Owners of small wind and water turbines, far from the grid, need a generator that a slow turbine can turn directly. They want a low-rpm permanent magnet generator that feeds a separate rectifier and controller, starts in a light wind, and lets the controller stop the turbine by shorting the leads. It stands outdoors on a steel frame and runs unattended. We expect to sell 1,500 a year.

The turbine's hub is bored 30 H7, is 52 mm long and has a keyway for an 8 x 7 mm key. The frame has four M10 bolts, 150 mm apart across the shaft and 205 mm apart along it. The controller has three M4 studs, within 100 mm behind the generator and level with its shaft.

| Target or limit | Value |
|---|---|
| Continuous output at 500 rpm, still air of 40 °C | at least 900 W |
| Supply at full output, air of 40 °C | three-phase, 380 V ± 10% between lines, 50 Hz at 500 rpm |
| Torque to start turning, at 20 °C | at most 1 N m |
| Peak braking torque, leads shorted | at least 45 N m |
| Runaway speed, unloaded | 1,000 rpm |
| Load on the shaft end | 400 N thrust toward the generator, with 800 N radial at mid-length |
| Size without leads | at most 280 long, 220 wide, 240 mm high |
| Mass | at most 22 kg |
| Surroundings | −25 to 40 °C, rain and dust, IP54 |

## Design

### What a 500 rpm turbine fixes

I size for 1,000 W, so that an error of a few percent in the magnetic estimate still leaves 900 W. With about 140 W of losses, the shaft takes 1,140 W / 52.4 rad/s = 21.8 N m. At 500 rpm, 50 Hz needs 120 × 50 / 500 = 12 poles.

The 800 N acts 38 mm in front of the front cover's face. With bearing centres 11 and 127 mm behind that face, the front bearing carries 800 × 165 / 116 = 1,140 N and the rear one 340 N. Their grease life at about 90 °C, which limits how long they run unattended, has to be worked out before release.

### Magnets inside, copper near the air

| Choice | Option | Result |
|---|---|---|
| Rotor | Inside the stator, gap radius 50 | Chosen: the copper's heat goes straight out into the housing |
| | Outside the stator, gap radius 85 | Needs a third of the magnetic shear, but 135 W must leave by a fixed axle; 50 mm of 40 mm steel alone drops 107 K |
| | Single disc, 100 to 180 across | At 0.7 T it pulls about 3.4 kN along the shaft, for good |
| Housing | Finned extrusion with two covers | Chosen |
| | Body cast with its feet | Fewer pieces, but fins 2 mm thick hardly fill in a gravity die |
| | Plain tube, 200 across | About 0.17 m² of surface; see the heat below |
| Smooth starting | Two magnet rows, offset | Chosen: slots, liners and wedges stay straight |
| | Skewed slots | Every liner and wedge must twist |

### Reaching 380 V, and braking

The core has 36 slots, one for each pole and phase. A phase has twelve coils of 76 turns, so 912 turns. With an estimated 1.23 mWb a pole when warm, it gives 4.44 × 50 × 912 × 0.00123 = 249 V. Resistance and reactance are estimated at 16.4 and 34 ohm. At 1.52 A this leaves √(249² − 51.7²) − 24.9 = 219 V, or 379 V between lines.

The 0.67 mm wire carries 4.3 A/mm² and loses 3 × 1.52² × 16.4 = 114 W. With the leads shorted, braking peaks at 3 × 249² / (2 × 34 × 52.4) = 52 N m. Cold magnets are stronger, by about 0.11% per kelvin. From 93 down to −25 °C that makes 13%. When the leads are shorted suddenly at speed, the first swing of current can double the torque, so I load the structure with 2 × 52 × 1.13² = 133 N m.

### Starting in a light wind

The magnets tug at the slots 36 times a turn, once every 10°. Two rows of twelve magnets stand 5° apart, which cancels the odd harmonics of that tug. The magnets' width of 22 mm deals with the second. This is sensitive: 0.1 mm more width adds an estimated 0.1 N m. The magnets are therefore ground all over and centred in a jig.

### Heat, and the grip on the core

Fins 8 mm high, with the covers and feet, give about 0.25 m². At 10.5 W/m²K, 140 W warms the housing by 53 K, to 93 °C in air of 40 °C. The plain tube would reach about 118 °C.

That matters because the aluminium grows away from the steel core. The H7/u6 fit is at least 0.15 mm tight when cold and lets go after 0.15 / (160 × 11.7 × 10⁻⁶) = 80 K, at about 100 °C. If the housing gets hotter, a 4 × 4 key keeps the core from turning: 133 N m at 80 mm puts 1,660 / (36 × 2) = 23 MPa on its groove, against about 160 for 6063-T6.

### Shaft, bearings and feet

The turbine's hub seats against a shoulder, where the shaft steps from 30 to 36.65 mm. A cone leads on to the seal's track, 39.85 mm across, and a 6208 bearing sits behind it. This bearing slides in its cover against a 160 N wave washer. The rear 6206 takes thrust both ways, held by a shoulder and circlip on the shaft and by a screwed cap in the cover. Each cover can thus draw off its bearing.

Each cover has eight M8 screws on a 176 mm circle, and the lower four also hold a foot. At 12 N m a screw clamps with about 7.5 kN. Four of them at a friction of 0.15 hold 4 × 7,500 × 0.15 × 0.088 = 396 N m, against 133.

### Pieces and how they are made

At 1,500 a year, dies for the extrusion, castings and laminations are worthwhile; the feet need none.

| Piece | Material | Process | What it asks of the shape |
|---|---|---|---|
| Housing | aluminium 6063-T6 | extruded, bored, tapped | One section throughout, key groove included |
| Covers | aluminium A356 | gravity die cast, turned | 3° draft, a band to grip on each hub |
| Feet | mild steel S235 | laser cut, bent | One bend, 6 mm plate |
| Core | electrical steel M400-50A | stamped, stacked, welded, ground | Weld grooves below the ground face |
| Slot and head papers | aramid paper | die cut, folded | Flat blanks |
| Slot wedges | pultruded GRP | sawn | One section |
| Windings | copper | wound, pressed, varnished | Heads kept 5 mm clear of covers and housing |
| Shaft | steel C45 | turned, milled, ground | Undercuts at the shoulders of bearings and hub |
| Rotor hub | mild steel S235 | turned, broached, milled | Open keyway, plain flats |
| Magnets | NdFeB | sintered, ground, plated | Rounded edges |
| Magnet band | glass and epoxy | wound, cured | Plain cylinder |
| Bearing cap | mild steel S235 | laser cut, tapped | Flat ring |

Bearings, seal, wave washer, shim, circlip, keys, cable gland, terminals, sleeves, cord and screws are bought.

### Putting a magnetic rotor into a steel bore

1. Line and wind the core, fit papers and wedges, join the star point and leads, lace and varnish.
2. Heat the housing and drop the stator in from the rear, against its step.
3. Press the hub on the keyed shaft, bond the magnets and wind the band. Fit the front bearing, cap, rear bearing and circlip, then the rear cover and cap screws.
4. Let the rotor in from the rear with a screw press. The magnets can pull sideways with an estimated 1 kN, so a sleeve on the shaft end and rods in the housing guide it all the way.
5. Fit the front cover, seal, feet, drive key, earth screw and terminals.

### Check against the brief

| Target | Verdict |
|---|---|
| 900 W | To be tested; 3 × 219 × 1.52 = 999 W calculated |
| 380 V ± 10% | To be tested; 379 V calculated |
| 50 Hz | Met: 12 poles |
| Start at 1 N m | To be tested on each machine; estimated 0.65 to 0.75 N m |
| Brake with 45 N m | To be tested; 52 N m calculated warm |
| 1,000 rpm | Missed: the rotor holds, with 14 N outward on each magnet and 2.4 MPa in the band, which takes hundreds, but the open voltage doubles to 2 × 249 × √3 = 863 V between lines, above the leads' 600 V rating |
| Shaft loads | Met: at the 30 mm shoulder, 8 MPa in bending and 25 MPa in torsion, trebled for fillet and keyway √(24² + 3 × 75²) = 132 MPa, against 305 for C45; drive key 92 MPa, hub key 111 MPa, against 215 for S235, if the turbine's hub is steel too; feet, with torque, an upward 800 N and thrust on one bolt, (443 + 406 + 110) × 35 / (60 × 6² / 6) = 93 MPa, against 235; rear cover's 4 mm web, with the wave washer's 160 N added, 560 × 33 / (283 × 4² / 6) = 24 MPa, against about 80 for A356 as cast |
| Size | Met: 246 × 200 × 213 mm |
| Mass | Met by estimate: about 18 kg, to be weighed |
| −25 to 40 °C, IP54 | To be tested; lip seal, sealed joints and gland |
| Hub, frame, studs | Met: 30 k6 × 52 shaft end with key, 11 × 22 slots at 150 × 205, eyes for M4 on leads that reach about 200 mm from the gland, to studs √(113² + 60.5²) = 128 mm away |
| 1,500 a year | Not shown: the processes suit it, but hours and cost are still to be worked out |

Of five weak spots the first and third stay open; I accept the others:
- At an unloaded runaway the voltage exceeds the leads' rating, so the controller must brake the turbine before that. As it may fail, the leads and coil tails need a rating a tenth above the estimated cold open voltage, 1.1 × 863 × 1.13 = 1,073 V; thicker insulation may call for a wider gland.
- As a 1,000 W machine it has no margin at 40 °C.
- The core's grip has only some 7 K in hand on a hot day, by an estimate without sun. The housing's temperature in the sun must be worked out and measured; if it nears 100 °C, the core needs a tighter fit or the housing more fins.
- Starting torque depends on tenths of a millimetre in the magnets.
- Opening the machine needs the press and guides, and the ring terminals must be cut off.

### Leads too weak for a runaway

The model below still has the 600 V leads and gives the coil tails no rating; no generator may be sold until both are put right. It has to be worked out how thick the new insulation is, and whether the gland, the joint sleeves and the room in the rear cover still take it.

design.py (build123d, millimetres) builds the pieces and their assembly, and ends with product, the parts list, where each made piece names the folder of its shop programs. Its other words: bodies: what moves as one, the first standing still; joins: how the copies of a body hold; joints: a tree, each at 0 in the pose drawn; order: each copy with the way it comes from, and how far; show: about six seconds of the product at work; stands: false if it is held, hung or bolted down; mounted: what a wall, door or bench holds; in_place: wound, tied or threaded where it sits; yearly: how many are made in a year; spec: the ratings, loads, sizes and flows of such a product; drives: what moves each axis; tools: tool points with their payload; harnesses: wires and cables with their ends, holds and runs, cut to length. Part 1 of 2:

FILE: design.py
"""Low-speed permanent magnet generator: 1 kW, 380 V three-phase, 50 Hz at 500 rpm.

The shaft lies along x, and x = 0 is the front cover's face. Round pieces are built about their own z,
which points to the rear; their own y points up.
"""
import math

from build123d import *


# Ratings. Warm, in air of 40 C, a phase gives 249 V open; behind its 16.4 ohm and 34 ohm of reactance, 219 V are left at full load.
VOLTS, AMPS, WATTS, RPM, TORQUE = 380, 1.52, 1000, 500, 21.9
SHORT_AMPS, SHORT_TORQUE = 7.5, 133  # with the leads shorted and the magnets cold: the steady current, and the torque's first swing
POLES = 12
POLE_PITCH = 360 / POLES
HZ = POLES * RPM // 120

# Body
AXIS_HEIGHT = 113
BODY_D = 200
FRONT_RIM = 10
HOUSING_L = 120
REAR_RIM = 5
HOUSING_END = FRONT_RIM + HOUSING_L
BODY_L = HOUSING_END + REAR_RIM
LEAD_IN = 0.7

# Cover screws, ISO 4762 M8; class 8.8, zinc flake coated, tightened to 12 N m with medium thread lock
SCREW_D, SCREW_HEAD, SCREW_SOCKET = 8, 13, 6
SCREW_HOLE = 9
SCREW_CORE = 6.8
SCREW_CIRCLE = 176
SCREWS = 8
SCREW_START = 180 / SCREWS
SCREW_ANGLES = [SCREW_START + k * 360 / SCREWS for k in range(SCREWS)]
UPPER, LOWER = SCREW_ANGLES[:SCREWS // 2], SCREW_ANGLES[SCREWS // 2:]
COUNTERBORE_D, COUNTERBORE_DEPTH = 15, 7
TAP_DEPTH, DRILL_DEPTH = 21, 26
FRONT_SCREW_L, FRONT_FOOT_SCREW_L, REAR_SCREW_L, REAR_FOOT_SCREW_L = 20, 35, 25, 30
WASHER_BORE, WASHER_D, WASHER_T = 8.4, 16, 1.6

# Housing
FIN_ROOT_D = 184
FIN_PLACES = 48  # every sixth is a screw rib
FIN_TIP, FIN_BASE = 2, 2.6
FIN_TIP_R, FIN_ROOT_R = 0.6, 1
RIB_W = 13
FRONT_SEAT_D = 159  # its step stops the core

# Covers
BOSS_H, BOSS_TOP_D, BOSS_BASE_D = 11, 76, 94
BOSS_EDGE_R, BOSS_BLEND_R = 2, 15
RIM_R = 1
WEB_T = 4
LAND_BORE = SCREW_CIRCLE - WASHER_D  # the rear cover's turned ring, which bears the washers and the foot
SPIGOT_L, SPIGOT_BORE, SPIGOT_PLAY = 4, 156, 0.04  # the film of sealant on each joint face is left off
CAST_R, CAST_DRAFT, CAST_STOCK = 3, 3, 1.5  # fillets, degrees of draft, machining stock
FRONT_HUB_D, FRONT_HUB_END = 92, 22
REAR_HUB_D, REAR_HUB_L, REAR_BOSS_D = 87, 10.8, 90  # the bearing stands 0.2 out of the hub, so that the cap clamps it
CHUCK_STEP, CHUCK_L, CHUCK_R = 1, 6, 0.8  # what stays on each hub of the turned band that the lathe grips

# Bearings, sealed and greased for life: bore, inner ring, outside, width
FRONT_BEARING = (40, 52.8, 80, 18)  # ISO 15 size 6208; it slides in its seat against the wave washer
REAR_BEARING = (30, 40.2, 62, 16)  # ISO 15 size 6206; it takes the thrust both ways
BEARING_EDGE_R, SEAT_CORNER_R = 1, 0.4  # the rings' edges clear the corners of their seats
BALL_SHARE = 0.15  # a ball's radius over outside less bore
FRONT_BEARING_X, REAR_BEARING_X = 2, 119  # each cover draws off its bearing once its screws are out
FRONT_BEARING_END = FRONT_BEARING_X + FRONT_BEARING[3]
REAR_BEARING_END = REAR_BEARING_X + REAR_BEARING[3]
REAR_SEAT_FLOOR = REAR_BEARING_END - HOUSING_END
RELIEF_D, RELIEF_DEPTH = 53, 7  # room for the shaft's tail; the shoulder bears the outer ring only
CIRCLIP_GROOVE_D, CIRCLIP_GROOVE_W, CIRCLIP_T = 28.6, 1.6, 1.5  # DIN 471 for a shaft of 30
CAP_BORE, CAP_D, CAP_T = 54, 90, 6
CAP_SCREWS, CAP_CIRCLE, CAP_START = 3, 74, 30
CAP_ANGLES = [CAP_START + k * 360 / CAP_SCREWS for k in range(CAP_SCREWS)]
CAP_SCREW_L, CAP_HOLE = 35, 5.5  # M5, tightened to 3 N m, with sealant under the heads
WAVE_OD, WAVE_ID, WAVE_T, WAVE_H = 79.6, 68, 0.9, 3.5  # 6.5 high when free, so that it preloads both bearings with 160 N
SHIM_ID, SHIM_OD, SHIM_T = 63, 79.8, 1  # DIN 988, 80 d12 outside; it keeps the wave washer's crests off the aluminium
SHIM_X, SHIM_CORNER_R = FRONT_BEARING_X - WAVE_H - SHIM_T, 0.2
SEAL_OD, SEAL_W, SEAL_X = 47, 4, -9.5
SEAL_NOSE, SEAL_NOSE_L, SEAL_MOUTH, SEAL_MOUTH_L = 1.6, 3.5, 0.5, 1.4  # DIN 3760 lead-ins, on the shaft and in the cover
SEAL_STOP_D = 43
TRACK_D = 39.85  # the seal's track: within the 40 h11 of DIN 3760, and clear of the front bearing's bore as that passes over it
TRACK_END, TRACK_RAMP = 0, 1  # a ground cone leads from there onto the bearing's seat

# Cap and earth screws, ISO 4762 M5: thread, head, socket
SMALL_SCREW, SMALL_CORE = (5, 8.5, 4), 4.2

# Feet
FOOT_T, FOOT_W, FOOT_TOE = 6, 200, 47
FOOT_BEND_R = 6  # air bent, so rounder inside
FOOT_H, FOOT_TOP_W, FOOT_KNEE = 88, 190, 16
FOOT_EAR_R, FOOT_HORN_R = 13, 10
SADDLE_R, SADDLE_Z = 110, 59
BASE_SLOT_W, BASE_SLOT_L, BASE_SLOT_SPAN, BASE_SLOT_X = 11, 22, 150, 35  # for M10 bolts

# Stator core
CORE_D, CORE_BORE, CORE_L, CORE_X = 160, 100, 74, 30
SHEET_T = 0.5
CORE_SHRINK = 0.2  # H7/u6: the housing goes on at 160 C, and grips up to 100 C
CORE_MID = CORE_X + CORE_L / 2
SLOTS, TOOTH_W, SLOT_MOUTH = 36, 4.8, 2.4
SLOT_LIP_R, SLOT_SHOULDER_R, SLOT_COIL_R, SLOT_FLOOR_R = 50.8, 51.5, 52, 73.5
SLOT_PITCH = 360 / SLOTS
SLOT_CENTRE_R = (SLOT_FLOOR_R + TOOTH_W / 2) / (1 + math.sin(math.pi / SLOTS))  # of the slot's round floor
WELD_GROOVES, WELD_GROOVE_R, WELD_GROOVE_DEPTH = 6, 3, 1

# Core key, DIN 6885 A: width, height, length, depth in the core. It leads the core into the hot housing, and holds it if the housing overheats
CORE_KEY, CORE_KEY_ANGLE = (4, 4, 40, 2), 45  # behind a tooth and under a fin
CORE_KEYWAY_W = 4.1  # stamped
KEY_GROOVE_W, KEY_GROOVE_DEPTH, KEY_GROOVE_R = 4.4, 2.8, 0.6  # extruded, so open at both ends of the bore

# Winding: a lap winding in two layers, its heads pressed in a die to 5.5 from both covers; heights are counted from the core's face
LAYERS, COIL_TURNS, WIRE_D = 2, 76, 0.67  # 4.3 A/mm2; the copper fills under half of slots and heads
PAPER_T, LINER_CUFF = 0.25, 4
LINER_L = CORE_L + 2 * LINER_CUFF
HEAD_BORE, HEAD_D, HEAD_H = 2 * SLOT_COIL_R, 148, 20.5  # the wedges slide in under the heads
HEAD_BEVEL_W, HEAD_BEVEL_H, HEAD_R = 6, 9, 4  # the bevel faces the cover's spigot
HEAD_SLOPE, FOLD_Z, NOSE_ANGLE = 31.5, 14.9, 13.5  # a coil's legs climb from their slots to its nose, which stands that far round from the outer one's
SIDE_ANGLE = 3  # half a slot's greatest width
INNER_SEPARATOR_D, SEPARATOR_CURL = 126, 359.9  # a paper hoop on the cuffs, between the layers; its ends overlap
CHANNEL_T, CHANNEL_R = 0.18, 0.3  # paper and fold of the U that caps each layer in its slot
SLOT_CAP_R, SLOT_CAP_H = SLOT_COIL_R - CHANNEL_T, 4  # it laps the liner, so that over 4 lie between wire and tooth
LINK_GAP = 0.7  # between hoop and layer strip; the wire crosses there from one coil to the next
STRIP_R, STRIP_H, STRIP_LAP = INNER_SEPARATOR_D / 2 + PAPER_T + LINK_GAP, 2.5, 2  # the layer strip runs on past the cuffs and laps the hoops
STRIP_L = LINER_L + 2 * STRIP_LAP
FOLD_R, PAPER_LAP = 0.5, 1  # a folded paper lies between each two coils, from the cuffs up, and stands proud of them all round
FOLD_TOP = FOLD_Z + (FOLD_R + PAPER_T / 2) * math.tan(math.radians(90 - HEAD_SLOPE) / 2)
SEPARATOR_W = round(FOLD_TOP - LINER_CUFF, 2)
OUTER, INNER = -1, 1  # the way round in which a layer's legs fall from the noses
LEG_SPAN = {OUTER: NOSE_ANGLE, INNER: POLE_PITCH - NOSE_ANGLE}
CORD_D, STITCHES, STITCH_TURNS, STITCH_START = 0.8, 12, 2, 1.5 * SLOT_PITCH  # each stitch passes over a tooth and a nose
SLEEVE_OD, SLEEVE_ID, SLEEVE_L = 5, 4.2, 18
TIE_TURNS, TIE_ANGLES, JOINT_RADII = 3, (55, 125), (57.5, 62.7)  # each tie binds two joints down and takes a pull on the leads
HEAD_FACE_X = CORE_X + CORE_L + HEAD_H
JOINT_X = HEAD_FACE_X + PAPER_LAP + SLEEVE_OD / 2

# Connection. Coil k lies in the floor of slot k and under the cap of slot k + 3; a slot is 60 electrical degrees. The three phases are wound alike,
# from the star point once round the core to the lead. They follow as U, V, W when the shaft turns clockwise, seen from its end
COIL_SPAN = SLOTS // POLES
STAR_COILS = (0, 2, 16)  # the first coils of U, V and W, at 0, 120 and 240 electrical degrees
LEAD_COILS = [(first + (POLES - 1) * COIL_SPAN) % SLOTS for first in STAR_COILS]
STAR_TAIL_L, LEAD_TAIL_L = (38, 15, 55), (73, 58, 20)  # free lengths of U, V and W
TAIL_X, STAR_TAIL_R = HEAD_FACE_X + 2.5, 65.5  # the sleeved tails lie on the rear heads
BUNDLE_R, BUNDLE_STITCHES, BUNDLE_L = 68.5, (1, 2, 3), (36, 36, 25)  # those of U and V go round the joints to the star point, from stitch to stitch

# Rotor
AIR_GAP, BAND_T = 1, 0.3
ROW_L, ROW_PLAY = CORE_L / 2, 0.1  # epoxy fills the play between the two rows
MAGNET_T, MAGNET_W, MAGNET_L = 5, 22, ROW_L - ROW_PLAY  # grade 42SH, ground all over to within 0.03
MAGNET_EDGE_R = 0.2  # tumbled, so that the nickel covers the edges
MAGNET_TOP_R = CORE_BORE / 2 - AIR_GAP - BAND_T
FLAT_R, FLAT_W = MAGNET_TOP_R - MAGNET_T, 23.2  # a gluing jig centres each magnet on its flat within 0.05, or the rotor cogs
STAGGER = SLOT_PITCH / 2  # between the two rows: it cancels the cogging's odd harmonics, and the magnets' width the second
HUB_D, HUB_BORE, HUB_SEAT_L, HUB_RECESS_D, HUB_RECESS_R = 90.4, 40, 40, 72, 3
HUB_PRESS = 0.04
HUB_SEAT_X, HUB_SEAT_END = CORE_MID - HUB_SEAT_L / 2, CORE_MID + HUB_SEAT_L / 2

# Shaft; keys are DIN 6885 A: width, height, length, depth in the shaft
SHAFT_D, SHAFT_END_L, SHOULDER_X = 30, 52, -12  # 30 k6, the diameter of IEC 60072, for the turbine's hub
SHAFT_CHAMFER, SHAFT_FILLET, SEAT_LEAD_IN = 1, 0.8, 0.4
TAIL_L = 5  # behind the rear bearing
SHAFT_TIP_X, SHAFT_TAIL_X = SHOULDER_X - SHAFT_END_L, REAR_BEARING_END + TAIL_L
CENTRE_PILOT, CENTRE_MOUTH, CENTRE_DEPTH, CENTRE_ANGLE = 2.5, 5.3, 5, 60  # DIN 332 A, in the tail
END_MOUTH = 7.5  # the centre hole in the shaft end
# The turbine's hub, bored H7, is warmed by 100 K, which opens it 0.035, and slid to the shoulder by hand; it is never drawn on by the end thread.
# An M6 8.8 with thread lock and an end washer then clamps it with 8 kN at 10 N m; the shoulder takes the thrust, and the key the torque
END_THREAD, END_PITCH, END_TAP, END_DRILL = 6, 1, 16, 21
COLLAR_D, REAR_SHOULDER_D, HUB_LEAD_L = 48, 37, 4
UNDERCUT_R, UNDERCUT_DEPTH, UNDERCUT_W, UNDERCUT_ANGLE = 0.8, 0.3, 2.5, 15  # DIN 509 E, at the ground seats' shoulders
DRIVE_KEY = (8, 7, 40, 4)
DRIVE_KEY_X = SHOULDER_X - SHAFT_END_L / 2
HUB_KEY = (12, 8, 32, 5)
KEYWAYS = [(DRIVE_KEY, SHAFT_D, DRIVE_KEY_X), (HUB_KEY, HUB_BORE, CORE_MID)]
HUB_KEYWAY_DEPTH, KEY_END_PLAY = 3.3, 0.2
KEY_PRESS, SEAT_PRESS = 0.03, 0.01  # keyways P9; bearing seats k5 and shaft end k6

# Lead outlet and earth point
GLAND_R, GLAND_D, GLAND_PITCH, GLAND_WALL = 60.5, 16, 1.5, 7  # M16 x 1.5
OUTLET_W, OUTLET_ROOM_W, OUTLET_ARC = 31, 23, 90  # a curved room for the joints and leads
PAD_X = BODY_L + BOSS_H
GLAND_AF, GLAND_H, GLAND_HEX, GLAND_RING, GLAND_NECK, GLAND_INSERT, GLAND_BORE = 19, 23, 5.5, 1, 16.1, 13.2, 10.8
GRIP_D, GRIP_R, GRIP_ANGLES = 3, 2.2, (300, 60, 180)  # a hole in the insert for each lead
EARTH_R, EARTH_ANGLE, EARTH_PAD_D = 50, 195, 16
EARTH_SCREW_L, EARTH_TAP, EARTH_DRILL = 10, 9.5, 12
EARTH_WASHER, LOCK_WASHER = (5.3, 10, 1), (5.1, 9.2, 1.2)  # ISO 7089 and DIN 127 B: bore, outside, thickness

# Leads, all three of one length
LEAD_D, OUTER_LEAD_L = 3.05, 185
INNER_LEAD_L, LEAD_REACH = 57, 25  # from joint to gland; how far a lead heads straight out of the gland

# Ring terminals, DIN 46234 for M4
EYE_D, EYE_HOLE, EYE_T = 8, 4.3, 0.8
BARREL_D, BARREL_BORE, BARREL_FROM, BARREL_TO = 3.9, 2.3, 7, 12
SHRINK_T, SHRINK_TO = 0.3, 28


def polar(r, angle):
    return r * math.cos(math.radians(angle)), r * math.sin(math.radians(angle))


def lean(height):
    """How far a cast wall of that height stands off the square."""
    return height * math.tan(math.radians(CAST_DRAFT))


def outline(corners, plane=Plane.XY):
    """A closed outline through (u, v) or (u, v, corner radius)."""
    with BuildSketch(plane) as sketch:
        with BuildLine():
            Polyline(*[corner[:2] for corner in corners], close=True)
        make_face()
        for u, v, radius in (corner for corner in corners if len(corner) == 3):
            fillet(sketch.vertices().sort_by_distance((u, v, 0))[0], radius)
    return sketch.sketch


def half_section(*corners):
    """The section of a round piece, through (r, z) or (r, z, corner radius)."""
    return outline(corners, Plane.XZ)


def ring_section(bore, outside, start, end):
    return half_section((bore / 2, start), (outside / 2, start), (outside / 2, end), (bore / 2, end))


def undercut(r, shoulder, way, depth=UNDERCUT_DEPTH, corner=UNDERCUT_R):
    """From a seat of radius r into the corner of its shoulder, which lies that way along z; in a bore the depth is negative."""
    start, ramp = shoulder - way * UNDERCUT_W, abs(depth) / math.tan(math.radians(UNDERCUT_ANGLE))
    return [(r, start), (r - depth, start + way * ramp), (r - depth, shoulder, corner)]


def make_tube(bore, outside, length):
    with BuildPart() as tube:
        revolve(ring_section(bore, outside, 0, length), Axis.Z)
    return tube.part


# ---- Frame

def housing_profile():
    """The outside of the extrusion: a tube with fins and screw ribs."""
    root, tip = FIN_ROOT_D / 2, BODY_D / 2
    fin = outline([(root - 1, -FIN_BASE / 2), (tip, -FIN_TIP / 2, FIN_TIP_R), (tip, FIN_TIP / 2, FIN_TIP_R), (root - 1, FIN_BASE / 2)])
    places = [k * 360 / FIN_PLACES for k in range(FIN_PLACES)]
    with BuildSketch() as profile:
        Circle(root)
        with Locations(*[Rot(0, 0, angle) for angle in places if angle not in SCREW_ANGLES]):
            add(fin)
        with PolarLocations(tip - RIB_W, SCREWS, SCREW_START):
            SlotOverall(2 * RIB_W, RIB_W)
        fillet([v for v in profile.vertices() if abs(math.hypot(v.X, v.Y) - root) < 0.01], FIN_ROOT_R)
    return profile.sketch


def key_groove():
    half, floor = KEY_GROOVE_W / 2, CORE_D / 2 + KEY_GROOVE_DEPTH
    return outline([(0, -half), (floor, -half, KEY_GROOVE_R), (floor, half, KEY_GROOVE_R), (0, half)]).rotate(Axis.Z, CORE_KEY_ANGLE)


def make_housing():
    front, rear, step = FRONT_SEAT_D / 2, CORE_D / 2, CORE_X - FRONT_RIM
    with BuildPart() as housing:
        extrude(housing_profile() - key_groove(), amount=HOUSING_L)
        revolve(half_section((0, 0), (front + LEAD_IN, 0), (front, LEAD_IN), (front, step),
                             *undercut(rear, step, -1, -SEAT_CORNER_R, SEAT_CORNER_R)[::-1], (rear, HOUSING_L - LEAD_IN),
                             (rear + LEAD_IN, HOUSING_L), (0, HOUSING_L)), Axis.Z, mode=Mode.SUBTRACT)
        for end in (Plane.YX, Plane.XY.offset(HOUSING_L)):
            with Locations(end), PolarLocations(SCREW_CIRCLE / 2, SCREWS, SCREW_START):
                CounterBoreHole(SCREW_CORE / 2, SCREW_D / 2, TAP_DEPTH, DRILL_DEPTH)  # tapped M8
    return housing.part


def cast_trough(lip, web, hub_d, hub_end):
    """The inside of a cover as cast, from the spigot's end across the web to the hub's root."""
    return [(SPIGOT_BORE / 2, lip), (SPIGOT_BORE / 2 - lean(abs(lip - web)), web, CAST_R), (hub_d / 2 + lean(abs(hub_end - web)), web, CAST_R)]


def chuck_band(hub_d, hub_end):
    """From the hub's cast wall over its turned band to its end."""
    r, shoulder = hub_d / 2 - CHUCK_STEP, hub_end - math.copysign(CHUCK_L, hub_end)
    return [(hub_d / 2 + lean(CHUCK_L), shoulder), (r, shoulder, CHUCK_R), (r, hub_end)]


def make_front_cover():
    spigot, seat, seal = (FRONT_SEAT_D - SPIGOT_PLAY) / 2, FRONT_BEARING[2] / 2, SEAL_OD / 2
    lip = FRONT_RIM + SPIGOT_L
    with BuildPart() as cover:
        # Boss, rim, spigot, web and bearing hub
        revolve(half_section((0, -BOSS_H), (BOSS_TOP_D / 2, -BOSS_H, BOSS_EDGE_R), (BOSS_BASE_D / 2, 0, BOSS_BLEND_R), (BODY_D / 2, 0, RIM_R),
                             (BODY_D / 2, FRONT_RIM - LEAD_IN), (BODY_D / 2 - LEAD_IN, FRONT_RIM), (spigot, FRONT_RIM, SEAT_CORNER_R),
                             (spigot, lip - LEAD_IN), (spigot - LEAD_IN, lip), *cast_trough(lip, WEB_T, FRONT_HUB_D, FRONT_HUB_END),
                             *chuck_band(FRONT_HUB_D, FRONT_HUB_END), (0, FRONT_HUB_END)), Axis.Z)
        # Seal seat H8 from outside, bearing seat H7 from inside
        revolve(half_section((0, -BOSS_H), (seal + SEAL_MOUTH, -BOSS_H), (seal, SEAL_MOUTH_L - BOSS_H), (seal, SEAL_X + SEAL_W),
                             (SEAL_STOP_D / 2, SEAL_X + SEAL_W), (SEAL_STOP_D / 2, SHIM_X), (seat, SHIM_X, SHIM_CORNER_R),
                             (seat, FRONT_HUB_END - LEAD_IN), (seat + LEAD_IN, FRONT_HUB_END), (0, FRONT_HUB_END)), Axis.Z, mode=Mode.SUBTRACT)
        with PolarLocations(SCREW_CIRCLE / 2, SCREWS, SCREW_START):
            Hole(SCREW_HOLE / 2)
        with BuildSketch():
            with Locations(*[polar(SCREW_CIRCLE / 2, angle) for angle in UPPER]):
                Circle(COUNTERBORE_D / 2)
        extrude(amount=COUNTERBORE_DEPTH, mode=Mode.SUBTRACT)
    return cover.part


def outlet_shape(wide):
    with BuildSketch() as shape:
        with BuildLine(mode=Mode.PRIVATE):
            middle = CenterArc((0, 0), GLAND_R, 90 - OUTLET_ARC / 2, OUTLET_ARC)
        SlotArc(middle, wide)
    return shape.sketch


def rear_cover_body(section):
    """The round body with its pads as cast, before they are faced."""
    web, top = Plane.XY.offset(WEB_T), REAR_RIM + BOSS_H + CAST_STOCK
    with BuildPart() as body:
        revolve(section, Axis.Z)
        # Bearing boss, lead outlet and the earth screw's lug are one pad, so that the boss feeds the lug as it freezes
        with BuildSketch(web) as pads:
            Circle(REAR_BOSS_D / 2)
            add(outlet_shape(OUTLET_W))
            Polygon((0, 0), *[polar(GLAND_R, 90 + k * OUTLET_ARC / 2) for k in (-1, 0, 1)], align=None)
            fillet([v for v in pads.vertices() if v.Y > 0 and math.hypot(v.X, v.Y) < REAR_BOSS_D / 2 + 0.01], BOSS_BLEND_R)
            with Locations(polar(EARTH_R / 2, EARTH_ANGLE)):
                SlotCenterToCenter(EARTH_R, EARTH_PAD_D, EARTH_ANGLE)
            fillet([v for v in pads.vertices() if v.Y < -1 and math.hypot(v.X, v.Y) < REAR_BOSS_D / 2 + 0.01], EARTH_PAD_D / 4)
        extrude(amount=top - WEB_T)
        draft(body.faces(Select.LAST).filter_by_position(Axis.Z, WEB_T + 1, top - 1), web, CAST_DRAFT)
        floor = body.faces().filter_by_position(Axis.Z, WEB_T - 0.1, WEB_T + 0.1).filter_by(Axis.Z)[0]
        fillet(floor.inner_wires().edges() + body.faces().group_by(Axis.Z)[-1].edges(), CAST_R)
        # The room in which the joints lie and the leads turn toward the gland
        extrude(outlet_shape(OUTLET_ROOM_W), amount=REAR_RIM + BOSS_H - GLAND_WALL, taper=CAST_DRAFT, mode=Mode.SUBTRACT)
        fillet(body.edges(Select.LAST).filter_by(GeomType.CIRCLE), CAST_R / 2)
    return body.part


def tail_room():
    """The cast hollow behind the rear bearing's shoulder."""
    floor = REAR_SEAT_FLOOR + RELIEF_DEPTH
    return [(RELIEF_D / 2, REAR_SEAT_FLOOR), (RELIEF_D / 2 - lean(RELIEF_DEPTH), floor, CAST_R), (0, floor)]


def make_rear_cover():
    """z = 0 lies on the housing's end."""
    spigot, seat, top = (CORE_D - SPIGOT_PLAY) / 2, REAR_BEARING[2] / 2, REAR_RIM + BOSS_H
    # Web, land, rim, spigot and bearing hub
    body = rear_cover_body(half_section((0, WEB_T), (LAND_BORE / 2 - REAR_RIM + WEB_T, WEB_T), (LAND_BORE / 2, REAR_RIM), (BODY_D / 2, REAR_RIM, RIM_R),
                                        (BODY_D / 2, 0), (spigot, 0, SEAT_CORNER_R), (spigot, LEAD_IN - SPIGOT_L), (spigot - LEAD_IN, -SPIGOT_L),
                                        *cast_trough(-SPIGOT_L, 0, REAR_HUB_D, -REAR_HUB_L), *chuck_band(REAR_HUB_D, -REAR_HUB_L), (0, -REAR_HUB_L)))
    with BuildPart() as cover:
        add(body)
        split(bisect_by=Plane.XY.offset(top), keep=Keep.BOTTOM)
        # Blind bearing seat H7
        revolve(half_section((0, -REAR_HUB_L), (seat + LEAD_IN, -REAR_HUB_L), (seat, LEAD_IN - REAR_HUB_L), (seat, REAR_SEAT_FLOOR, SEAT_CORNER_R),
                             *tail_room()), Axis.Z, mode=Mode.SUBTRACT)
        with PolarLocations(CAP_CIRCLE / 2, CAP_SCREWS, CAP_START):
            Hole(CAP_HOLE / 2)
        with PolarLocations(SCREW_CIRCLE / 2, SCREWS, SCREW_START):
            Hole(SCREW_HOLE / 2)
        with Locations((0, GLAND_R, top)):
            Hole(GLAND_D / 2, GLAND_WALL)  # tapped M16 x 1.5
        with Locations((*polar(EARTH_R, EARTH_ANGLE), top)):
            CounterBoreHole(SMALL_CORE / 2, SMALL_SCREW[0] / 2, EARTH_TAP, EARTH_DRILL)  # tapped M5
    return cover.part


def make_bearing_cap():
    with BuildPart() as cap:
        with BuildSketch():
            Circle(CAP_D / 2)
            Circle(CAP_BORE / 2, mode=Mode.SUBTRACT)
        extrude(amount=CAP_T)
        with PolarLocations(CAP_CIRCLE / 2, CAP_SCREWS, CAP_START):
            Hole(SMALL_SCREW[0] / 2)  # tapped M5
    return cap.part


def foot_face(plane, bottom=0):
    """The upright, with its ears, saddle and screw holes."""
    with BuildSketch(plane) as face:
        Polygon((-FOOT_W / 2, bottom), (FOOT_W / 2, bottom), (FOOT_W / 2, FOOT_KNEE), (FOOT_TOP_W / 2, FOOT_H), (-FOOT_TOP_W / 2, FOOT_H),
                (-FOOT_W / 2, FOOT_KNEE), align=None)
        fillet(face.vertices().group_by(Axis.Y)[-1], FOOT_EAR_R)
        with Locations((0, SADDLE_Z + SADDLE_R)):
            Circle(SADDLE_R, mode=Mode.SUBTRACT)
        fillet(face.vertices().group_by(Axis.Y)[-1].sort_by(Axis.X)[1:3], FOOT_HORN_R)
        with Locations((0, AXIS_HEIGHT)), Locations(*[polar(SCREW_CIRCLE / 2, angle) for angle in LOWER]):
            Circle(SCREW_HOLE / 2, mode=Mode.SUBTRACT)
    return face.sketch


def make_foot():
    """x = 0 lies on the cover and z = 0 on the base; the toe points to -x."""
    face = foot_face(Plane.YZ)
    side = outline([(0, FOOT_H), (-FOOT_T, FOOT_H), (-FOOT_T, FOOT_T, FOOT_BEND_R), (-FOOT_TOE, FOOT_T), (-FOOT_TOE, 0),
                    (0, 0, FOOT_BEND_R + FOOT_T)], Plane.XZ)
    with BuildPart() as foot:
        extrude(side, amount=FOOT_W / 2, both=True)
        extrude(face, amount=-FOOT_TOE, mode=Mode.INTERSECT)
        with BuildSketch():
            with Locations((-BASE_SLOT_X, -BASE_SLOT_SPAN / 2), (-BASE_SLOT_X, BASE_SLOT_SPAN / 2)):
                SlotOverall(BASE_SLOT_L, BASE_SLOT_W, rotation=90)
        extrude(amount=FOOT_T, mode=Mode.SUBTRACT)
    return foot.part


# ---- Stator; z = 0 is the middle of the core

def slot_half_width(r, inset=0):
    """The teeth have parallel flanks, so the slot widens outward."""
    half = math.radians(SLOT_PITCH / 2)
    return r * math.tan(half) - (TOOTH_W / 2 + inset) / math.cos(half)


def slot_room(inset=0, start=SLOT_COIL_R):
    """The round-bottomed slot on +x, from that radius outward."""
    half = math.radians(SLOT_PITCH / 2)
    radius, mouth = SLOT_FLOOR_R - SLOT_CENTRE_R - inset, slot_half_width(start, inset)
    x, y = SLOT_CENTRE_R - radius * math.sin(half), radius * math.cos(half)
    with BuildSketch() as room:
        with BuildLine():
            Polyline((x, y), (start, mouth), (start, -mouth), (x, -y))
            ThreePointArc((x, -y), (SLOT_CENTRE_R + radius, 0), (x, y))
        make_face()
    return room.sketch


def neck_corners(inset=0, back=SLOT_COIL_R):
    """From the slot's mouth along the tooth tips, out to the radius back."""
    share = inset / (slot_half_width(SLOT_SHOULDER_R) - SLOT_MOUTH / 2)
    shoulder = SLOT_SHOULDER_R - share * (SLOT_SHOULDER_R - SLOT_LIP_R)
    side = [(SLOT_LIP_R, SLOT_MOUTH / 2), *[(r, slot_half_width(r, inset)) for r in (shoulder, back)]]
    return [(r, -w) for r, w in side] + side[::-1]


def lamination_stack(outside):
    with BuildSketch() as slot:
        add(slot_room())
        Polygon(*neck_corners(), align=None)
        with Locations((CORE_BORE / 2, 0)):
            Rectangle(SLOT_MOUTH, SLOT_MOUTH)
    with BuildPart() as core:
        with BuildSketch():
            Circle(outside / 2)
            Circle(CORE_BORE / 2, mode=Mode.SUBTRACT)
            with PolarLocations(0, SLOTS):
                add(slot.sketch, mode=Mode.SUBTRACT)
            with PolarLocations(CORE_D / 2 + WELD_GROOVE_R - WELD_GROOVE_DEPTH, WELD_GROOVES, SLOT_PITCH / 2):
                Circle(WELD_GROOVE_R, mode=Mode.SUBTRACT)
            with Locations(polar(CORE_D / 2, CORE_KEY_ANGLE)):
                Rectangle(2 * CORE_KEY[3], CORE_KEYWAY_W, CORE_KEY_ANGLE, mode=Mode.SUBTRACT)
        extrude(amount=CORE_L / 2, both=True)
    return core.part


def make_stator_core():
    return lamination_stack(CORE_D + CORE_SHRINK)


def make_slot_liner():
    """Its legs reach down beside the wedge."""
    with BuildPart() as liner:
        extrude(slot_room(0, SLOT_SHOULDER_R) - slot_room(PAPER_T, SLOT_SHOULDER_R), amount=LINER_L / 2, both=True)
    return liner.part


def channel_outline(back, high, inset=0):
    """The outside of a paper U in the liner, or what lies that far within it. Its back stands at that radius, and its legs point outward."""
    start, end, fold = back + inset, back + high, CHANNEL_R + CHANNEL_T - inset
    near, far = (slot_half_width(r, PAPER_T + inset) for r in (start, end))
    return outline([(end, far), (start, near, fold), (start, -near, fold), (end, -far)])


def make_channel(back, high, length):
    with BuildPart() as channel:
        extrude(channel_outline(back, high) - channel_outline(back, high, CHANNEL_T), amount=length / 2, both=True)
    return channel.part


def make_layer_strip():
    """It caps the coil in the slot's floor, and parts it from the one above."""
    return make_channel(STRIP_R, STRIP_H, STRIP_L)


def make_slot_cap():
    """It closes the liner over the upper coil, under the wedge."""
    return make_channel(SLOT_CAP_R, SLOT_CAP_H, LINER_L)


def make_slot_wedge():
    with BuildPart() as wedge:
        extrude(outline(neck_corners(PAPER_T, SLOT_CAP_R)), amount=LINER_L / 2, both=True)
    return wedge.part


def head_section(proud=0):
    """The ring that the coil heads are pressed to, or one that stands so far proud of it. z = 0 is the core's face."""
    inside, outside = HEAD_BORE / 2, HEAD_D / 2
    ring = outline([(inside, LINER_CUFF), (outside, LINER_CUFF), (outside, HEAD_H - HEAD_BEVEL_H, HEAD_R), (outside - HEAD_BEVEL_W, HEAD_H, HEAD_R),
                    (inside, HEAD_H, HEAD_R)])
    with BuildSketch() as section:
        add(ring)
        if proud:
            offset(amount=proud, kind=Kind.INTERSECTION)
    return section.sketch


def layer_section(way, proud=0):
    """That layer's side of the hoop, and over the hoop its share of the nose."""
    middle, top = (INNER_SEPARATOR_D + PAPER_T) / 2, 2 * HEAD_H
    face, far = middle - way * PAPER_T / 2, middle - way * HEAD_H
    return Plane.XZ * (head_section(proud) & outline([(far, 0), (face, 0), (face, FOLD_TOP), (middle, FOLD_TOP), (middle, top), (far, top)]))


def behind_separator(way, side):
    """All that lies behind and under a phase separator's leg in that layer, up to its near (-1) or its far face (1). The upright stands on +x."""
    slope, skin, run, top = math.radians(HEAD_SLOPE), side * PAPER_T / 2, 2 * HEAD_H, 2 * HEAD_H
    fold = FOLD_Z + skin * (1 - math.sin(slope)) / math.cos(slope)
    foot = fold - (run - skin) * math.tan(slope)
    with BuildPart() as room:
        extrude(outline([(way * skin, top), (way * skin, fold, FOLD_R + PAPER_T / 2 - skin), (way * run, foot), (-way * run, foot), (-way * run, top)],
                        Plane.YZ), amount=HEAD_D, dir=(1, 0, 0))
    return room.part


def sector(section, start, end):
    with BuildPart() as piece:
        revolve(section.rotate(Axis.Z, min(start, end)), Axis.Z, abs(end - start))
    return piece.part


def coil_leg(way):
    """Half a coil's rear head, between two separators: from the cuff of its slot up to the nose on +x. z = 0 is the core's face."""
    with BuildPart() as leg:
        add(sector(layer_section(way), -way * SLOT_PITCH, way * (LEG_SPAN[way] + SIDE_ANGLE)))
        add(behind_separator(way, -1).rotate(Axis.Z, way * SLOT_PITCH / 2), mode=Mode.INTERSECT)
        add(behind_separator(way, 1).rotate(Axis.Z, -way * SLOT_PITCH / 2), mode=Mode.SUBTRACT)
        if way == OUTER:  # it climbs over the layer strip's end
            Box(2 * (STRIP_R + STRIP_H), HEAD_D, 2 * (LINER_CUFF + STRIP_LAP), rotation=(0, 0, -NOSE_ANGLE), mode=Mode.SUBTRACT)
    return leg.part


def layer_room(back, high):
    """The lined slot behind a paper U."""
    return channel_outline(back, high, CHANNEL_T) + slot_room(PAPER_T, back + high)


def coil_sides():
    """What lies in the slot on +x: the outer side of one coil and the inner side of its neighbour."""
    with BuildPart() as sides:
        extrude(layer_room(SLOT_CAP_R, SLOT_CAP_H) - slot_room(0, STRIP_R), amount=LINER_L / 2 + PAPER_LAP)
        revolve(ring_section(INNER_SEPARATOR_D, HEAD_D, LINER_L / 2, LINER_L), Axis.Z, mode=Mode.SUBTRACT)
        extrude(layer_room(STRIP_R, STRIP_H), amount=STRIP_L / 2)
        mirror(about=Plane.XY)
    return sides.part


def make_winding():
    """One phase: twelve full-pitch coils in series, drawn as the room that they fill.

    A coil's last turn leaves its inner side at the rear, passes outside the hoop and runs on in the next coil's head, which reverses that coil.
    The slot on +x has no such link: it holds the first coil and the last.
    """
    rear = [Pos(0, 0, CORE_L / 2) * coil_leg(way).rotate(Axis.Z, NOSE_ANGLE) for way in (OUTER, INNER)]
    coil = [*coil_sides().solids(), *rear, *[leg.mirror(Plane.XY) for leg in rear]]
    with BuildPart() as phase:
        add([part.rotate(Axis.Z, pole * POLE_PITCH, transform=True) for pole in range(POLES) for part in coil])
        with BuildSketch(Plane.XY.offset(LINER_L / 2)):
            with Locations(*[polar(STRIP_R - LINK_GAP / 2, pole * POLE_PITCH) for pole in range(1, POLES)]):
                Circle(WIRE_D / 2)
        extrude(amount=STRIP_LAP)
    return phase.part


def separator_reach(way):
    """How far round a separator's leg runs, to the cuff of the coil that lies on it."""
    return LEG_SPAN[way] + SLOT_PITCH / 2 - SIDE_ANGLE


def separator_leg(way):
    with BuildPart() as leg:
        add(behind_separator(way, 1))
        add(behind_separator(way, -1), mode=Mode.SUBTRACT)
        add(sector(layer_section(way, PAPER_LAP), -way * SLOT_PITCH, way * separator_reach(way)), mode=Mode.INTERSECT)
    return leg.part


def make_rear_phase_separator():
    """Slit astride the hoop, with a leg folded down each way. z = 0 is the core's face."""
    with BuildPart() as paper:
        add([separator_leg(way) for way in (OUTER, INNER)])
    return paper.part


def make_front_phase_separator():
    with BuildPart() as paper:
        mirror(make_rear_phase_separator(), Plane.XZ)
    return paper.part


def make_inner_phase_separator():
    with BuildPart() as strip:
        revolve(ring_section(INNER_SEPARATOR_D, INNER_SEPARATOR_D + 2 * PAPER_T, 0, SEPARATOR_W), Axis.Z, SEPARATOR_CURL)
    return strip.part


def make_lacing():
    """Double stitches round the coil heads and their papers, linked by a run round the outside. z = 0 is the core's face."""
    outside, run = HEAD_D + 2 * PAPER_LAP, HEAD_H / 2
    bound = head_section(PAPER_LAP) & outline([(0, LINER_CUFF), (outside, LINER_CUFF), (outside, HEAD_H), (0, HEAD_H)])
    with BuildPart() as stitch:
        with BuildSketch(Plane.XZ):
            offset(bound, CORD_D, mode=Mode.ADD)
            add(bound, mode=Mode.SUBTRACT)
        extrude(amount=STITCH_TURNS * CORD_D / 2, both=True)
    with BuildPart() as lacing:
        revolve(ring_section(outside, outside + CORD_D, run - CORD_D, run + CORD_D), Axis.Z)
        with PolarLocations(0, STITCHES, STITCH_START):
            add(stitch.part)
    return lacing.part


def make_joint_tie():
    """Cord round the rear coil heads, up their bevel and over two joints. z = 0 is the core's face."""
    r, over = SLEEVE_OD / 2, JOINT_X - CORE_X - CORE_L
    inner, outer = HEAD_BORE / 2 - PAPER_LAP + r, HEAD_D / 2 + PAPER_LAP - r
    joints, knee = [(radius, over) for radius in JOINT_RADII[::-1]], over - (outer - JOINT_RADII[1]) * HEAD_BEVEL_H / HEAD_BEVEL_W
    with BuildSketch() as bound:
        offset(outline([(inner, 0), (outer, 0), (outer, knee), *joints, (inner, HEAD_H - r)]), r, mode=Mode.ADD)
        Rectangle(2 * HEAD_D, 2 * LINER_CUFF, mode=Mode.SUBTRACT)
    with BuildPart() as tie:
        with BuildSketch(Plane.XZ):
            offset(bound.sketch, CORD_D, mode=Mode.ADD)
            add(bound.sketch, mode=Mode.SUBTRACT)
        extrude(amount=TIE_TURNS * CORD_D / 2, both=True)
    return tie.part


# ---- Rotor

def centre_hole(z, way, mouth, *steps):
    """The section of a centre hole that enters that way at z: its cone, then each (diameter, depth)."""
    depth = (mouth - steps[0][0]) / 2 / math.tan(math.radians(CENTRE_ANGLE / 2))
    corners = [(0, 0), (mouth / 2, 0)]
    for d, floor in steps:
        corners, depth = [*corners, (d / 2, depth), (d / 2, floor)], floor
    return half_section(*[(r, z + way * deep) for r, deep in [*corners, (0, depth)]])


def make_shaft():
    """z is the product's x; both keyways face its own +x."""
    end, front, rear = ((d + SEAT_PRESS) / 2 for d in (SHAFT_D, FRONT_BEARING[0], REAR_BEARING[0]))
    track, seat = TRACK_D / 2, (HUB_BORE + HUB_PRESS) / 2
    with BuildPart() as shaft:
        # Drive end, seal track, front bearing seat, collar, hub seat and rear bearing seat
        revolve(half_section((0, SHAFT_TIP_X), (end - SHAFT_CHAMFER, SHAFT_TIP_X), (end, SHAFT_TIP_X + SHAFT_CHAMFER), (end, SHOULDER_X, SHAFT_FILLET),
                             (track - SEAL_NOSE, SHOULDER_X), (track, SHOULDER_X + SEAL_NOSE_L), (track, TRACK_END),
                             (front, TRACK_END + TRACK_RAMP), *undercut(front, FRONT_BEARING_END, 1),
                             (COLLAR_D / 2, FRONT_BEARING_END), (COLLAR_D / 2, HUB_SEAT_X), *undercut(seat, HUB_SEAT_X, -1)[::-1], (seat, HUB_SEAT_END),
                             (REAR_SHOULDER_D / 2, HUB_SEAT_END + HUB_LEAD_L), (REAR_SHOULDER_D / 2, REAR_BEARING_X),
                             *undercut(rear, REAR_BEARING_X, -1)[::-1], (rear, SHAFT_TAIL_X - SHAFT_CHAMFER), (rear - SEAT_LEAD_IN, SHAFT_TAIL_X),
                             (0, SHAFT_TAIL_X)), Axis.Z)
        revolve(centre_hole(SHAFT_TIP_X, 1, END_MOUTH, (END_THREAD, END_TAP), (END_THREAD - END_PITCH, END_DRILL)), Axis.Z, mode=Mode.SUBTRACT)
        revolve(centre_hole(SHAFT_TAIL_X, -1, CENTRE_MOUTH, (CENTRE_PILOT, CENTRE_DEPTH)), Axis.Z, mode=Mode.SUBTRACT)
        revolve(ring_section(CIRCLIP_GROOVE_D, COLLAR_D, REAR_BEARING_END, REAR_BEARING_END + CIRCLIP_GROOVE_W), Axis.Z, mode=Mode.SUBTRACT)
        for (wide, _, long, deep), d, z in KEYWAYS:
            with BuildSketch(Plane.YZ.offset(d / 2 - deep)):
                with Locations((0, z)):
                    SlotOverall(long + KEY_END_PLAY, wide - KEY_PRESS, rotation=90)
            extrude(amount=2 * deep, mode=Mode.SUBTRACT)
    return shaft.part


def make_rotor_hub():
    """A drum with two rows of magnet flats; z = 0 is its middle."""
    bore, web, end = HUB_BORE / 2, HUB_SEAT_L / 2, CORE_L / 2
    half = [(bore, web - SHAFT_CHAMFER), (bore + SHAFT_CHAMFER, web), (HUB_RECESS_D / 2, web, HUB_RECESS_R), (HUB_RECESS_D / 2, end), (HUB_D / 2, end)]
    with BuildPart() as hub:
        revolve(half_section(*half, *[(r, -z, *rest) for r, z, *rest in half[::-1]]), Axis.Z)
        for way in (-1, 1):
            with BuildSketch():
                with PolarLocations(FLAT_R, POLES, way * STAGGER / 2):
                    Rectangle(MAGNET_T, FLAT_W, align=(Align.MIN, Align.CENTER))
            extrude(amount=way * ROW_L, mode=Mode.SUBTRACT)
        Box(bore + HUB_KEYWAY_DEPTH, HUB_KEY[0], CORE_L, align=(Align.MIN, Align.CENTER, Align.CENTER), mode=Mode.SUBTRACT)
    return hub.part


def make_magnet():
    """Flat on x = 0, crowned toward the gap."""
    with BuildPart() as magnet:
        with BuildSketch():
            Rectangle(2 * MAGNET_T, MAGNET_W, align=(Align.MIN, Align.CENTER))
            with Locations(Location((-FLAT_R, 0), 180)):
                Circle(MAGNET_TOP_R, mode=Mode.INTERSECT)
        extrude(amount=MAGNET_L / 2, both=True)
        fillet(magnet.edges(), MAGNET_EDGE_R)
    return magnet.part


def make_magnet_band():
    return make_tube(2 * MAGNET_TOP_R, 2 * (MAGNET_TOP_R + BAND_T), CORE_L)


# ---- Bought parts

def make_socket_screw(length, d=SCREW_D, head=SCREW_HEAD, socket=SCREW_SOCKET):
    with BuildPart() as screw:
        revolve(half_section((0, -length), (d / 2 - 0.6, -length), (d / 2, 0.6 - length), (d / 2, 0), (head / 2, 0), (head / 2, 0.9 * d),
                             (head / 2 - 0.09 * d, d), (0, d)), Axis.Z)
        with BuildSketch(Plane.XY.offset(d)):
            RegularPolygon(socket / 2, 6, major_radius=False)
        extrude(amount=-0.55 * d, mode=Mode.SUBTRACT)
    return screw.part


def make_lock_washer(bore, outside, thick):
    """Pressed flat."""
    with BuildPart() as washer:
        revolve(ring_section(bore, outside, 0, thick), Axis.Z)
        with Locations(Location((outside / 2, 0, thick / 2), (30, 0, 0))):  # the slanting split
            Box(outside / 2, thick / 4, 4 * thick, mode=Mode.SUBTRACT)
    return washer.part


def make_key(wide, high, long):
    with BuildPart() as key:
        with BuildSketch():
            SlotOverall(long, wide)
        extrude(amount=high)
        chamfer(key.faces().filter_by(Axis.Z).edges(), wide / 20)
    return key.part


def make_inner_ring(bore, land, outside, width):
    with BuildPart() as ring:
        revolve(half_section((bore / 2, 0, BEARING_EDGE_R), (land / 2, 0), (land / 2, width), (bore / 2, width, BEARING_EDGE_R)), Axis.Z)
        with Locations((0, 0, width / 2)):
            Torus((bore + outside) / 4, BALL_SHARE * (outside - bore) + 0.02, mode=Mode.SUBTRACT)  # the raceway
    return ring.part


def make_outer_ring(bore, land, outside, width):
    """With its balls, cage and both seals."""
    seal, race = land / 2 + 0.1, (outside - land + bore) / 2
    with BuildPart() as ring:
        revolve(half_section((seal, 0.3), (race, 0.3), (race, 0), (outside / 2, 0, BEARING_EDGE_R), (outside / 2, width, BEARING_EDGE_R),
                             (race, width), (race, width - 0.3), (seal, width - 0.3)), Axis.Z)
        with Locations((0, 0, width / 2)):
            Torus((bore + outside) / 4, BALL_SHARE * (outside - bore))
    return ring.part


def make_circlip(lug=5, back=3.5, hole=2, wide=4, gap=4.2):
    inner, across = CIRCLIP_GROOVE_D / 2, (gap + wide) / 2
    down = math.sqrt((inner + lug - hole) ** 2 - across ** 2)
    with BuildPart() as ring:
        with BuildSketch() as flat:
            with Locations((0, 0.2 * back)):
                Circle(inner + 0.8 * back)  # the ring thins toward its lugs
            with Locations((-across, -0.6 * inner), (across, -0.6 * inner)):
                Rectangle(wide, inner + lug, align=(Align.CENTER, Align.MAX))
            Circle(inner + lug, mode=Mode.INTERSECT)
            Circle(inner, mode=Mode.SUBTRACT)
            Rectangle(gap, inner + 2 * lug, align=(Align.CENTER, Align.MAX), mode=Mode.SUBTRACT)
            fillet(flat.vertices(), 0.15 * back)
            with Locations((-across, -down), (across, -down)):
                Circle(hole / 2, mode=Mode.SUBTRACT)
        extrude(amount=CIRCLIP_T)
    return ring.part


def make_wave_washer():
    rise = (WAVE_H - WAVE_T) / 2
    rims = [Edge.make_spline([(*polar(d / 2, angle), rise + polar(rise, 3 * angle)[0]) for angle in range(0, 360, 10)], periodic=True)
            for d in (WAVE_ID, WAVE_OD)]
    with BuildPart() as washer:
        extrude(Face.make_surface_from_curves(*rims), amount=WAVE_T, dir=(0, 0, 1))
    return washer.part


def make_shaft_seal():
    """The air side lies on z = 0; the lip is drawn as it sits on the shaft."""
    r, out = TRACK_D / 2, SEAL_OD / 2
    with BuildPart() as seal:
        revolve(half_section((r + 0.6, 0), (out, 0), (out, SEAL_W - 0.4), (out - 0.2, SEAL_W), (out - 1, SEAL_W), (out - 1, 1.2), (r + 1.4, 1.2),
                             (r + 1, SEAL_W - 0.3), (r, SEAL_W - 1), (r + 0.6, 1.2)), Axis.Z)
    return seal.part


def make_gland_body():
    """z = 0 lies on the cover; the leads leave along +z."""
    with BuildPart() as body:
        with BuildSketch(Plane.XY.offset(GLAND_RING)):
            RegularPolygon(GLAND_AF / 2, 6, major_radius=False)
            Circle(GLAND_BORE / 2, mode=Mode.SUBTRACT)
        extrude(amount=GLAND_HEX - GLAND_RING)
        revolve(ring_section(GLAND_BORE, GLAND_D, -GLAND_WALL, GLAND_RING), Axis.Z)
        revolve(ring_section(GLAND_INSERT, GLAND_NECK, GLAND_HEX, 0.66 * GLAND_H), Axis.Z)
    return body.part


def make_gland_insert():
    """The rubber as the dome nut squeezes it onto the leads."""
    with BuildPart() as insert:
        revolve(half_section((0, GLAND_HEX), (GLAND_INSERT / 2, GLAND_HEX), (GLAND_INSERT / 2, 0.7 * GLAND_H), (GLAND_BORE / 2, 0.93 * GLAND_H),
                             (0, 0.93 * GLAND_H)), Axis.Z)
        with Locations(*[polar(GRIP_R, angle) for angle in GRIP_ANGLES]):
            Hole(GRIP_D / 2)
    return insert.part


def make_gland_nut():
    low = GLAND_HEX + 1
    with BuildPart() as nut:
        with BuildSketch(Plane.XY.offset(low)):
            RegularPolygon(GLAND_AF / 2, 6, major_radius=False)
        extrude(amount=0.64 * GLAND_H - low)
        revolve(half_section((0, low), (0.48 * GLAND_AF, low), (0.48 * GLAND_AF, GLAND_H, 3), (0, GLAND_H)), Axis.Z)
        revolve(half_section((0, low), (GLAND_NECK / 2, low), (GLAND_NECK / 2, 0.67 * GLAND_H), (GLAND_INSERT / 2, 0.7 * GLAND_H),
                             (GLAND_BORE / 2, 0.93 * GLAND_H), (GLAND_BORE / 2, GLAND_H), (0, GLAND_H)), Axis.Z, mode=Mode.SUBTRACT)
    return nut.part

def make_ring_terminal():
    """The eye is at the origin, with its stud along x; the lead leaves along +z."""
    with BuildPart() as terminal:
        with BuildSketch(Plane.YZ):
            Circle(EYE_D / 2)
            Rectangle(BARREL_D - EYE_T, BARREL_FROM + EYE_T, align=(Align.CENTER, Align.MIN))
            Circle(EYE_HOLE / 2, mode=Mode.SUBTRACT)
        extrude(amount=EYE_T / 2, both=True)
        revolve(ring_section(BARREL_BORE, BARREL_D, BARREL_FROM, BARREL_TO), Axis.Z)
    return terminal.part


def make_shrink_sleeve():
    """Shrunk over the terminal's barrel and the lead, in the terminal's coordinates."""
    inside = [(BARREL_D / 2, BARREL_FROM - 1), (BARREL_D / 2, BARREL_TO + 2), (LEAD_D / 2, BARREL_TO + 6), (LEAD_D / 2, SHRINK_TO)]
    with BuildPart() as sleeve:
        revolve(half_section(*inside, *[(r + SHRINK_T, z) for r, z in inside[::-1]]), Axis.Z)
    return sleeve.part


# ---- Places

def point(x, r=0, angle=0):
    """At r from the axis; the angle runs from +y over the top."""
    y, z = polar(r, angle)
    return [x, y, AXIS_HEIGHT + z]


def rearward(x, r=0, angle=0):
    return Location(Plane(point(x, r, angle), x_dir=(0, 1, 0), z_dir=(1, 0, 0)))


def forward(x, r=0, angle=0):
    return rearward(x, r, angle) * Rot(0, 180, 0)


def screw_places(facing, x, angles):
    return [facing(x, SCREW_CIRCLE / 2, angle) for angle in angles]


def key_place(key, d, x, angle=0):
    return Pos(*point(x, d / 2 - key[3], angle)) * Rot(angle - 90, 0, 0)


def magnet_places(first):
    """Every second pole of both rows."""
    return [rearward(CORE_MID + way * ROW_L / 2) * Rot(0, 0, pole * POLE_PITCH + way * STAGGER / 2) * Pos(FLAT_R, 0, 0)
            for way in (-1, 1) for pole in range(first, POLES, 2)]


def joint_plane(r, angle):
    """The middle of a sleeved joint on the rear coil heads; its z runs along them, toward the top."""
    return Plane(point(JOINT_X, r, angle), x_dir=(1, 0, 0), z_dir=(0, *polar(1, angle + (90 if angle < 90 else -90))))


# U and V lie under one tie, W and the star point under the other
*JOINT_PLACES, STAR_PLACE = [(r, angle) for angle in TIE_ANGLES for r in JOINT_RADII]
*JOINTS, STAR = [joint_plane(*place) for place in (*JOINT_PLACES, STAR_PLACE)]

# The loose leads U, V and W as they hang: the three points that draw each one's curve, and its eye
LEAD_WAYS = [[(234, -27, 170), (242, -49, 121), (234, -48, 83)],
             [(235, -29, 170), (244, -74, 160), (246, -59, 136)],
             [(206, -60, 186), (208, -64, 135), (215, -89, 73)]]
EYES = [(219, -46, 20), (303, -126, 110), (232, -104, 35)]
EYE_ACROSS = Vector(5, -4, 2)  # a way that lies in the flat of each eye
EYE_WAYS = [Vector(way[-1]) - Vector(eye) for way, eye in zip(LEAD_WAYS, EYES)]
TERMINALS = [Plane(eye, x_dir=way.cross(EYE_ACROSS), z_dir=way) for eye, way in zip(EYES, EYE_WAYS)]

if __name__ == "__main__":
    foot, liner, wedge, lacing, magnet = make_foot(), make_slot_liner(), make_slot_wedge(), make_lacing(), make_magnet()
    winding, inner_separator, layer_strip, slot_cap = make_winding(), make_inner_phase_separator(), make_layer_strip(), make_slot_cap()
    front_separator, rear_separator = make_front_phase_separator(), make_rear_phase_separator()
    washer, joint_sleeve = make_tube(WASHER_BORE, WASHER_D, WASHER_T), make_tube(SLEEVE_ID, SLEEVE_OD, SLEEVE_L)
    screw = {length: make_socket_screw(length) for length in (FRONT_SCREW_L, FRONT_FOOT_SCREW_L, REAR_SCREW_L, REAR_FOOT_SCREW_L)}
    terminal, shrink_sleeve, joint_tie = make_ring_terminal(), make_shrink_sleeve(), make_joint_tie()
    middle, gland, earth = rearward(CORE_MID), rearward(PAD_X, GLAND_R, 90), rearward(PAD_X, EARTH_R, EARTH_ANGLE)
    slots = [middle * Rot(0, 0, k * SLOT_PITCH) for k in range(SLOTS)]
    heads = [rearward(CORE_X) * Rot(180, 0, 0), rearward(CORE_X + CORE_L)]
    between_noses = [NOSE_ANGLE + (k + 0.5) * SLOT_PITCH for k in range(SLOTS)]
    cap_screw = make_socket_screw(CAP_SCREW_L, *SMALL_SCREW)
    front_foot_seats = screw_places(forward, -FOOT_T, LOWER)
    rear_foot_seats = screw_places(rearward, BODY_L + FOOT_T, LOWER)
    rear_seats = screw_places(rearward, BODY_L, UPPER)
    seats, on_washers = front_foot_seats + rear_foot_seats + rear_seats, Pos(0, 0, WASHER_T)
    assembly = Compound(children=[
        rearward(FRONT_RIM) * make_housing(),  # Housing-1
        rearward(0) * make_front_cover(),  # Front cover-1
        rearward(HOUSING_END) * make_rear_cover(),  # Rear cover-1
        Pos(0, 0, 0) * foot,  # Foot-1
        Pos(BODY_L, 0, 0) * Rot(0, 0, 180) * foot,  # Foot-2
        middle * make_stator_core(),  # Stator core-1
        key_place(CORE_KEY, CORE_D, CORE_X + CORE_KEY[2] / 2, CORE_KEY_ANGLE) * make_key(*CORE_KEY[:3]),  # Core key-1
        *[place * liner for place in slots],  # Slot liner
        *[place * layer_strip for place in slots],  # Layer strip
        *[place * slot_cap for place in slots],  # Slot cap
        *[place * wedge for place in slots],  # Slot wedge
        slots[STAR_COILS[0]] * winding,  # Winding U-1
        slots[STAR_COILS[1]] * winding,  # Winding V-1
        slots[STAR_COILS[2]] * winding,  # Winding W-1
        *[place * Pos(0, 0, LINER_CUFF) * inner_separator for place in heads],  # Inner phase separator
        *[heads[0] * Rot(0, 0, -angle) * front_separator for angle in between_noses],  # Front phase separator
        *[heads[1] * Rot(0, 0, angle) * rear_separator for angle in between_noses],  # Rear phase separator
        *[place * lacing for place in heads],  # Lacing cord
        *[Location(plane.offset(-SLEEVE_L / 2)) * joint_sleeve for plane in (*JOINTS, STAR)],  # Joint sleeve
        *[heads[1] * Rot(0, 0, angle) * joint_tie for angle in TIE_ANGLES],  # Joint tie
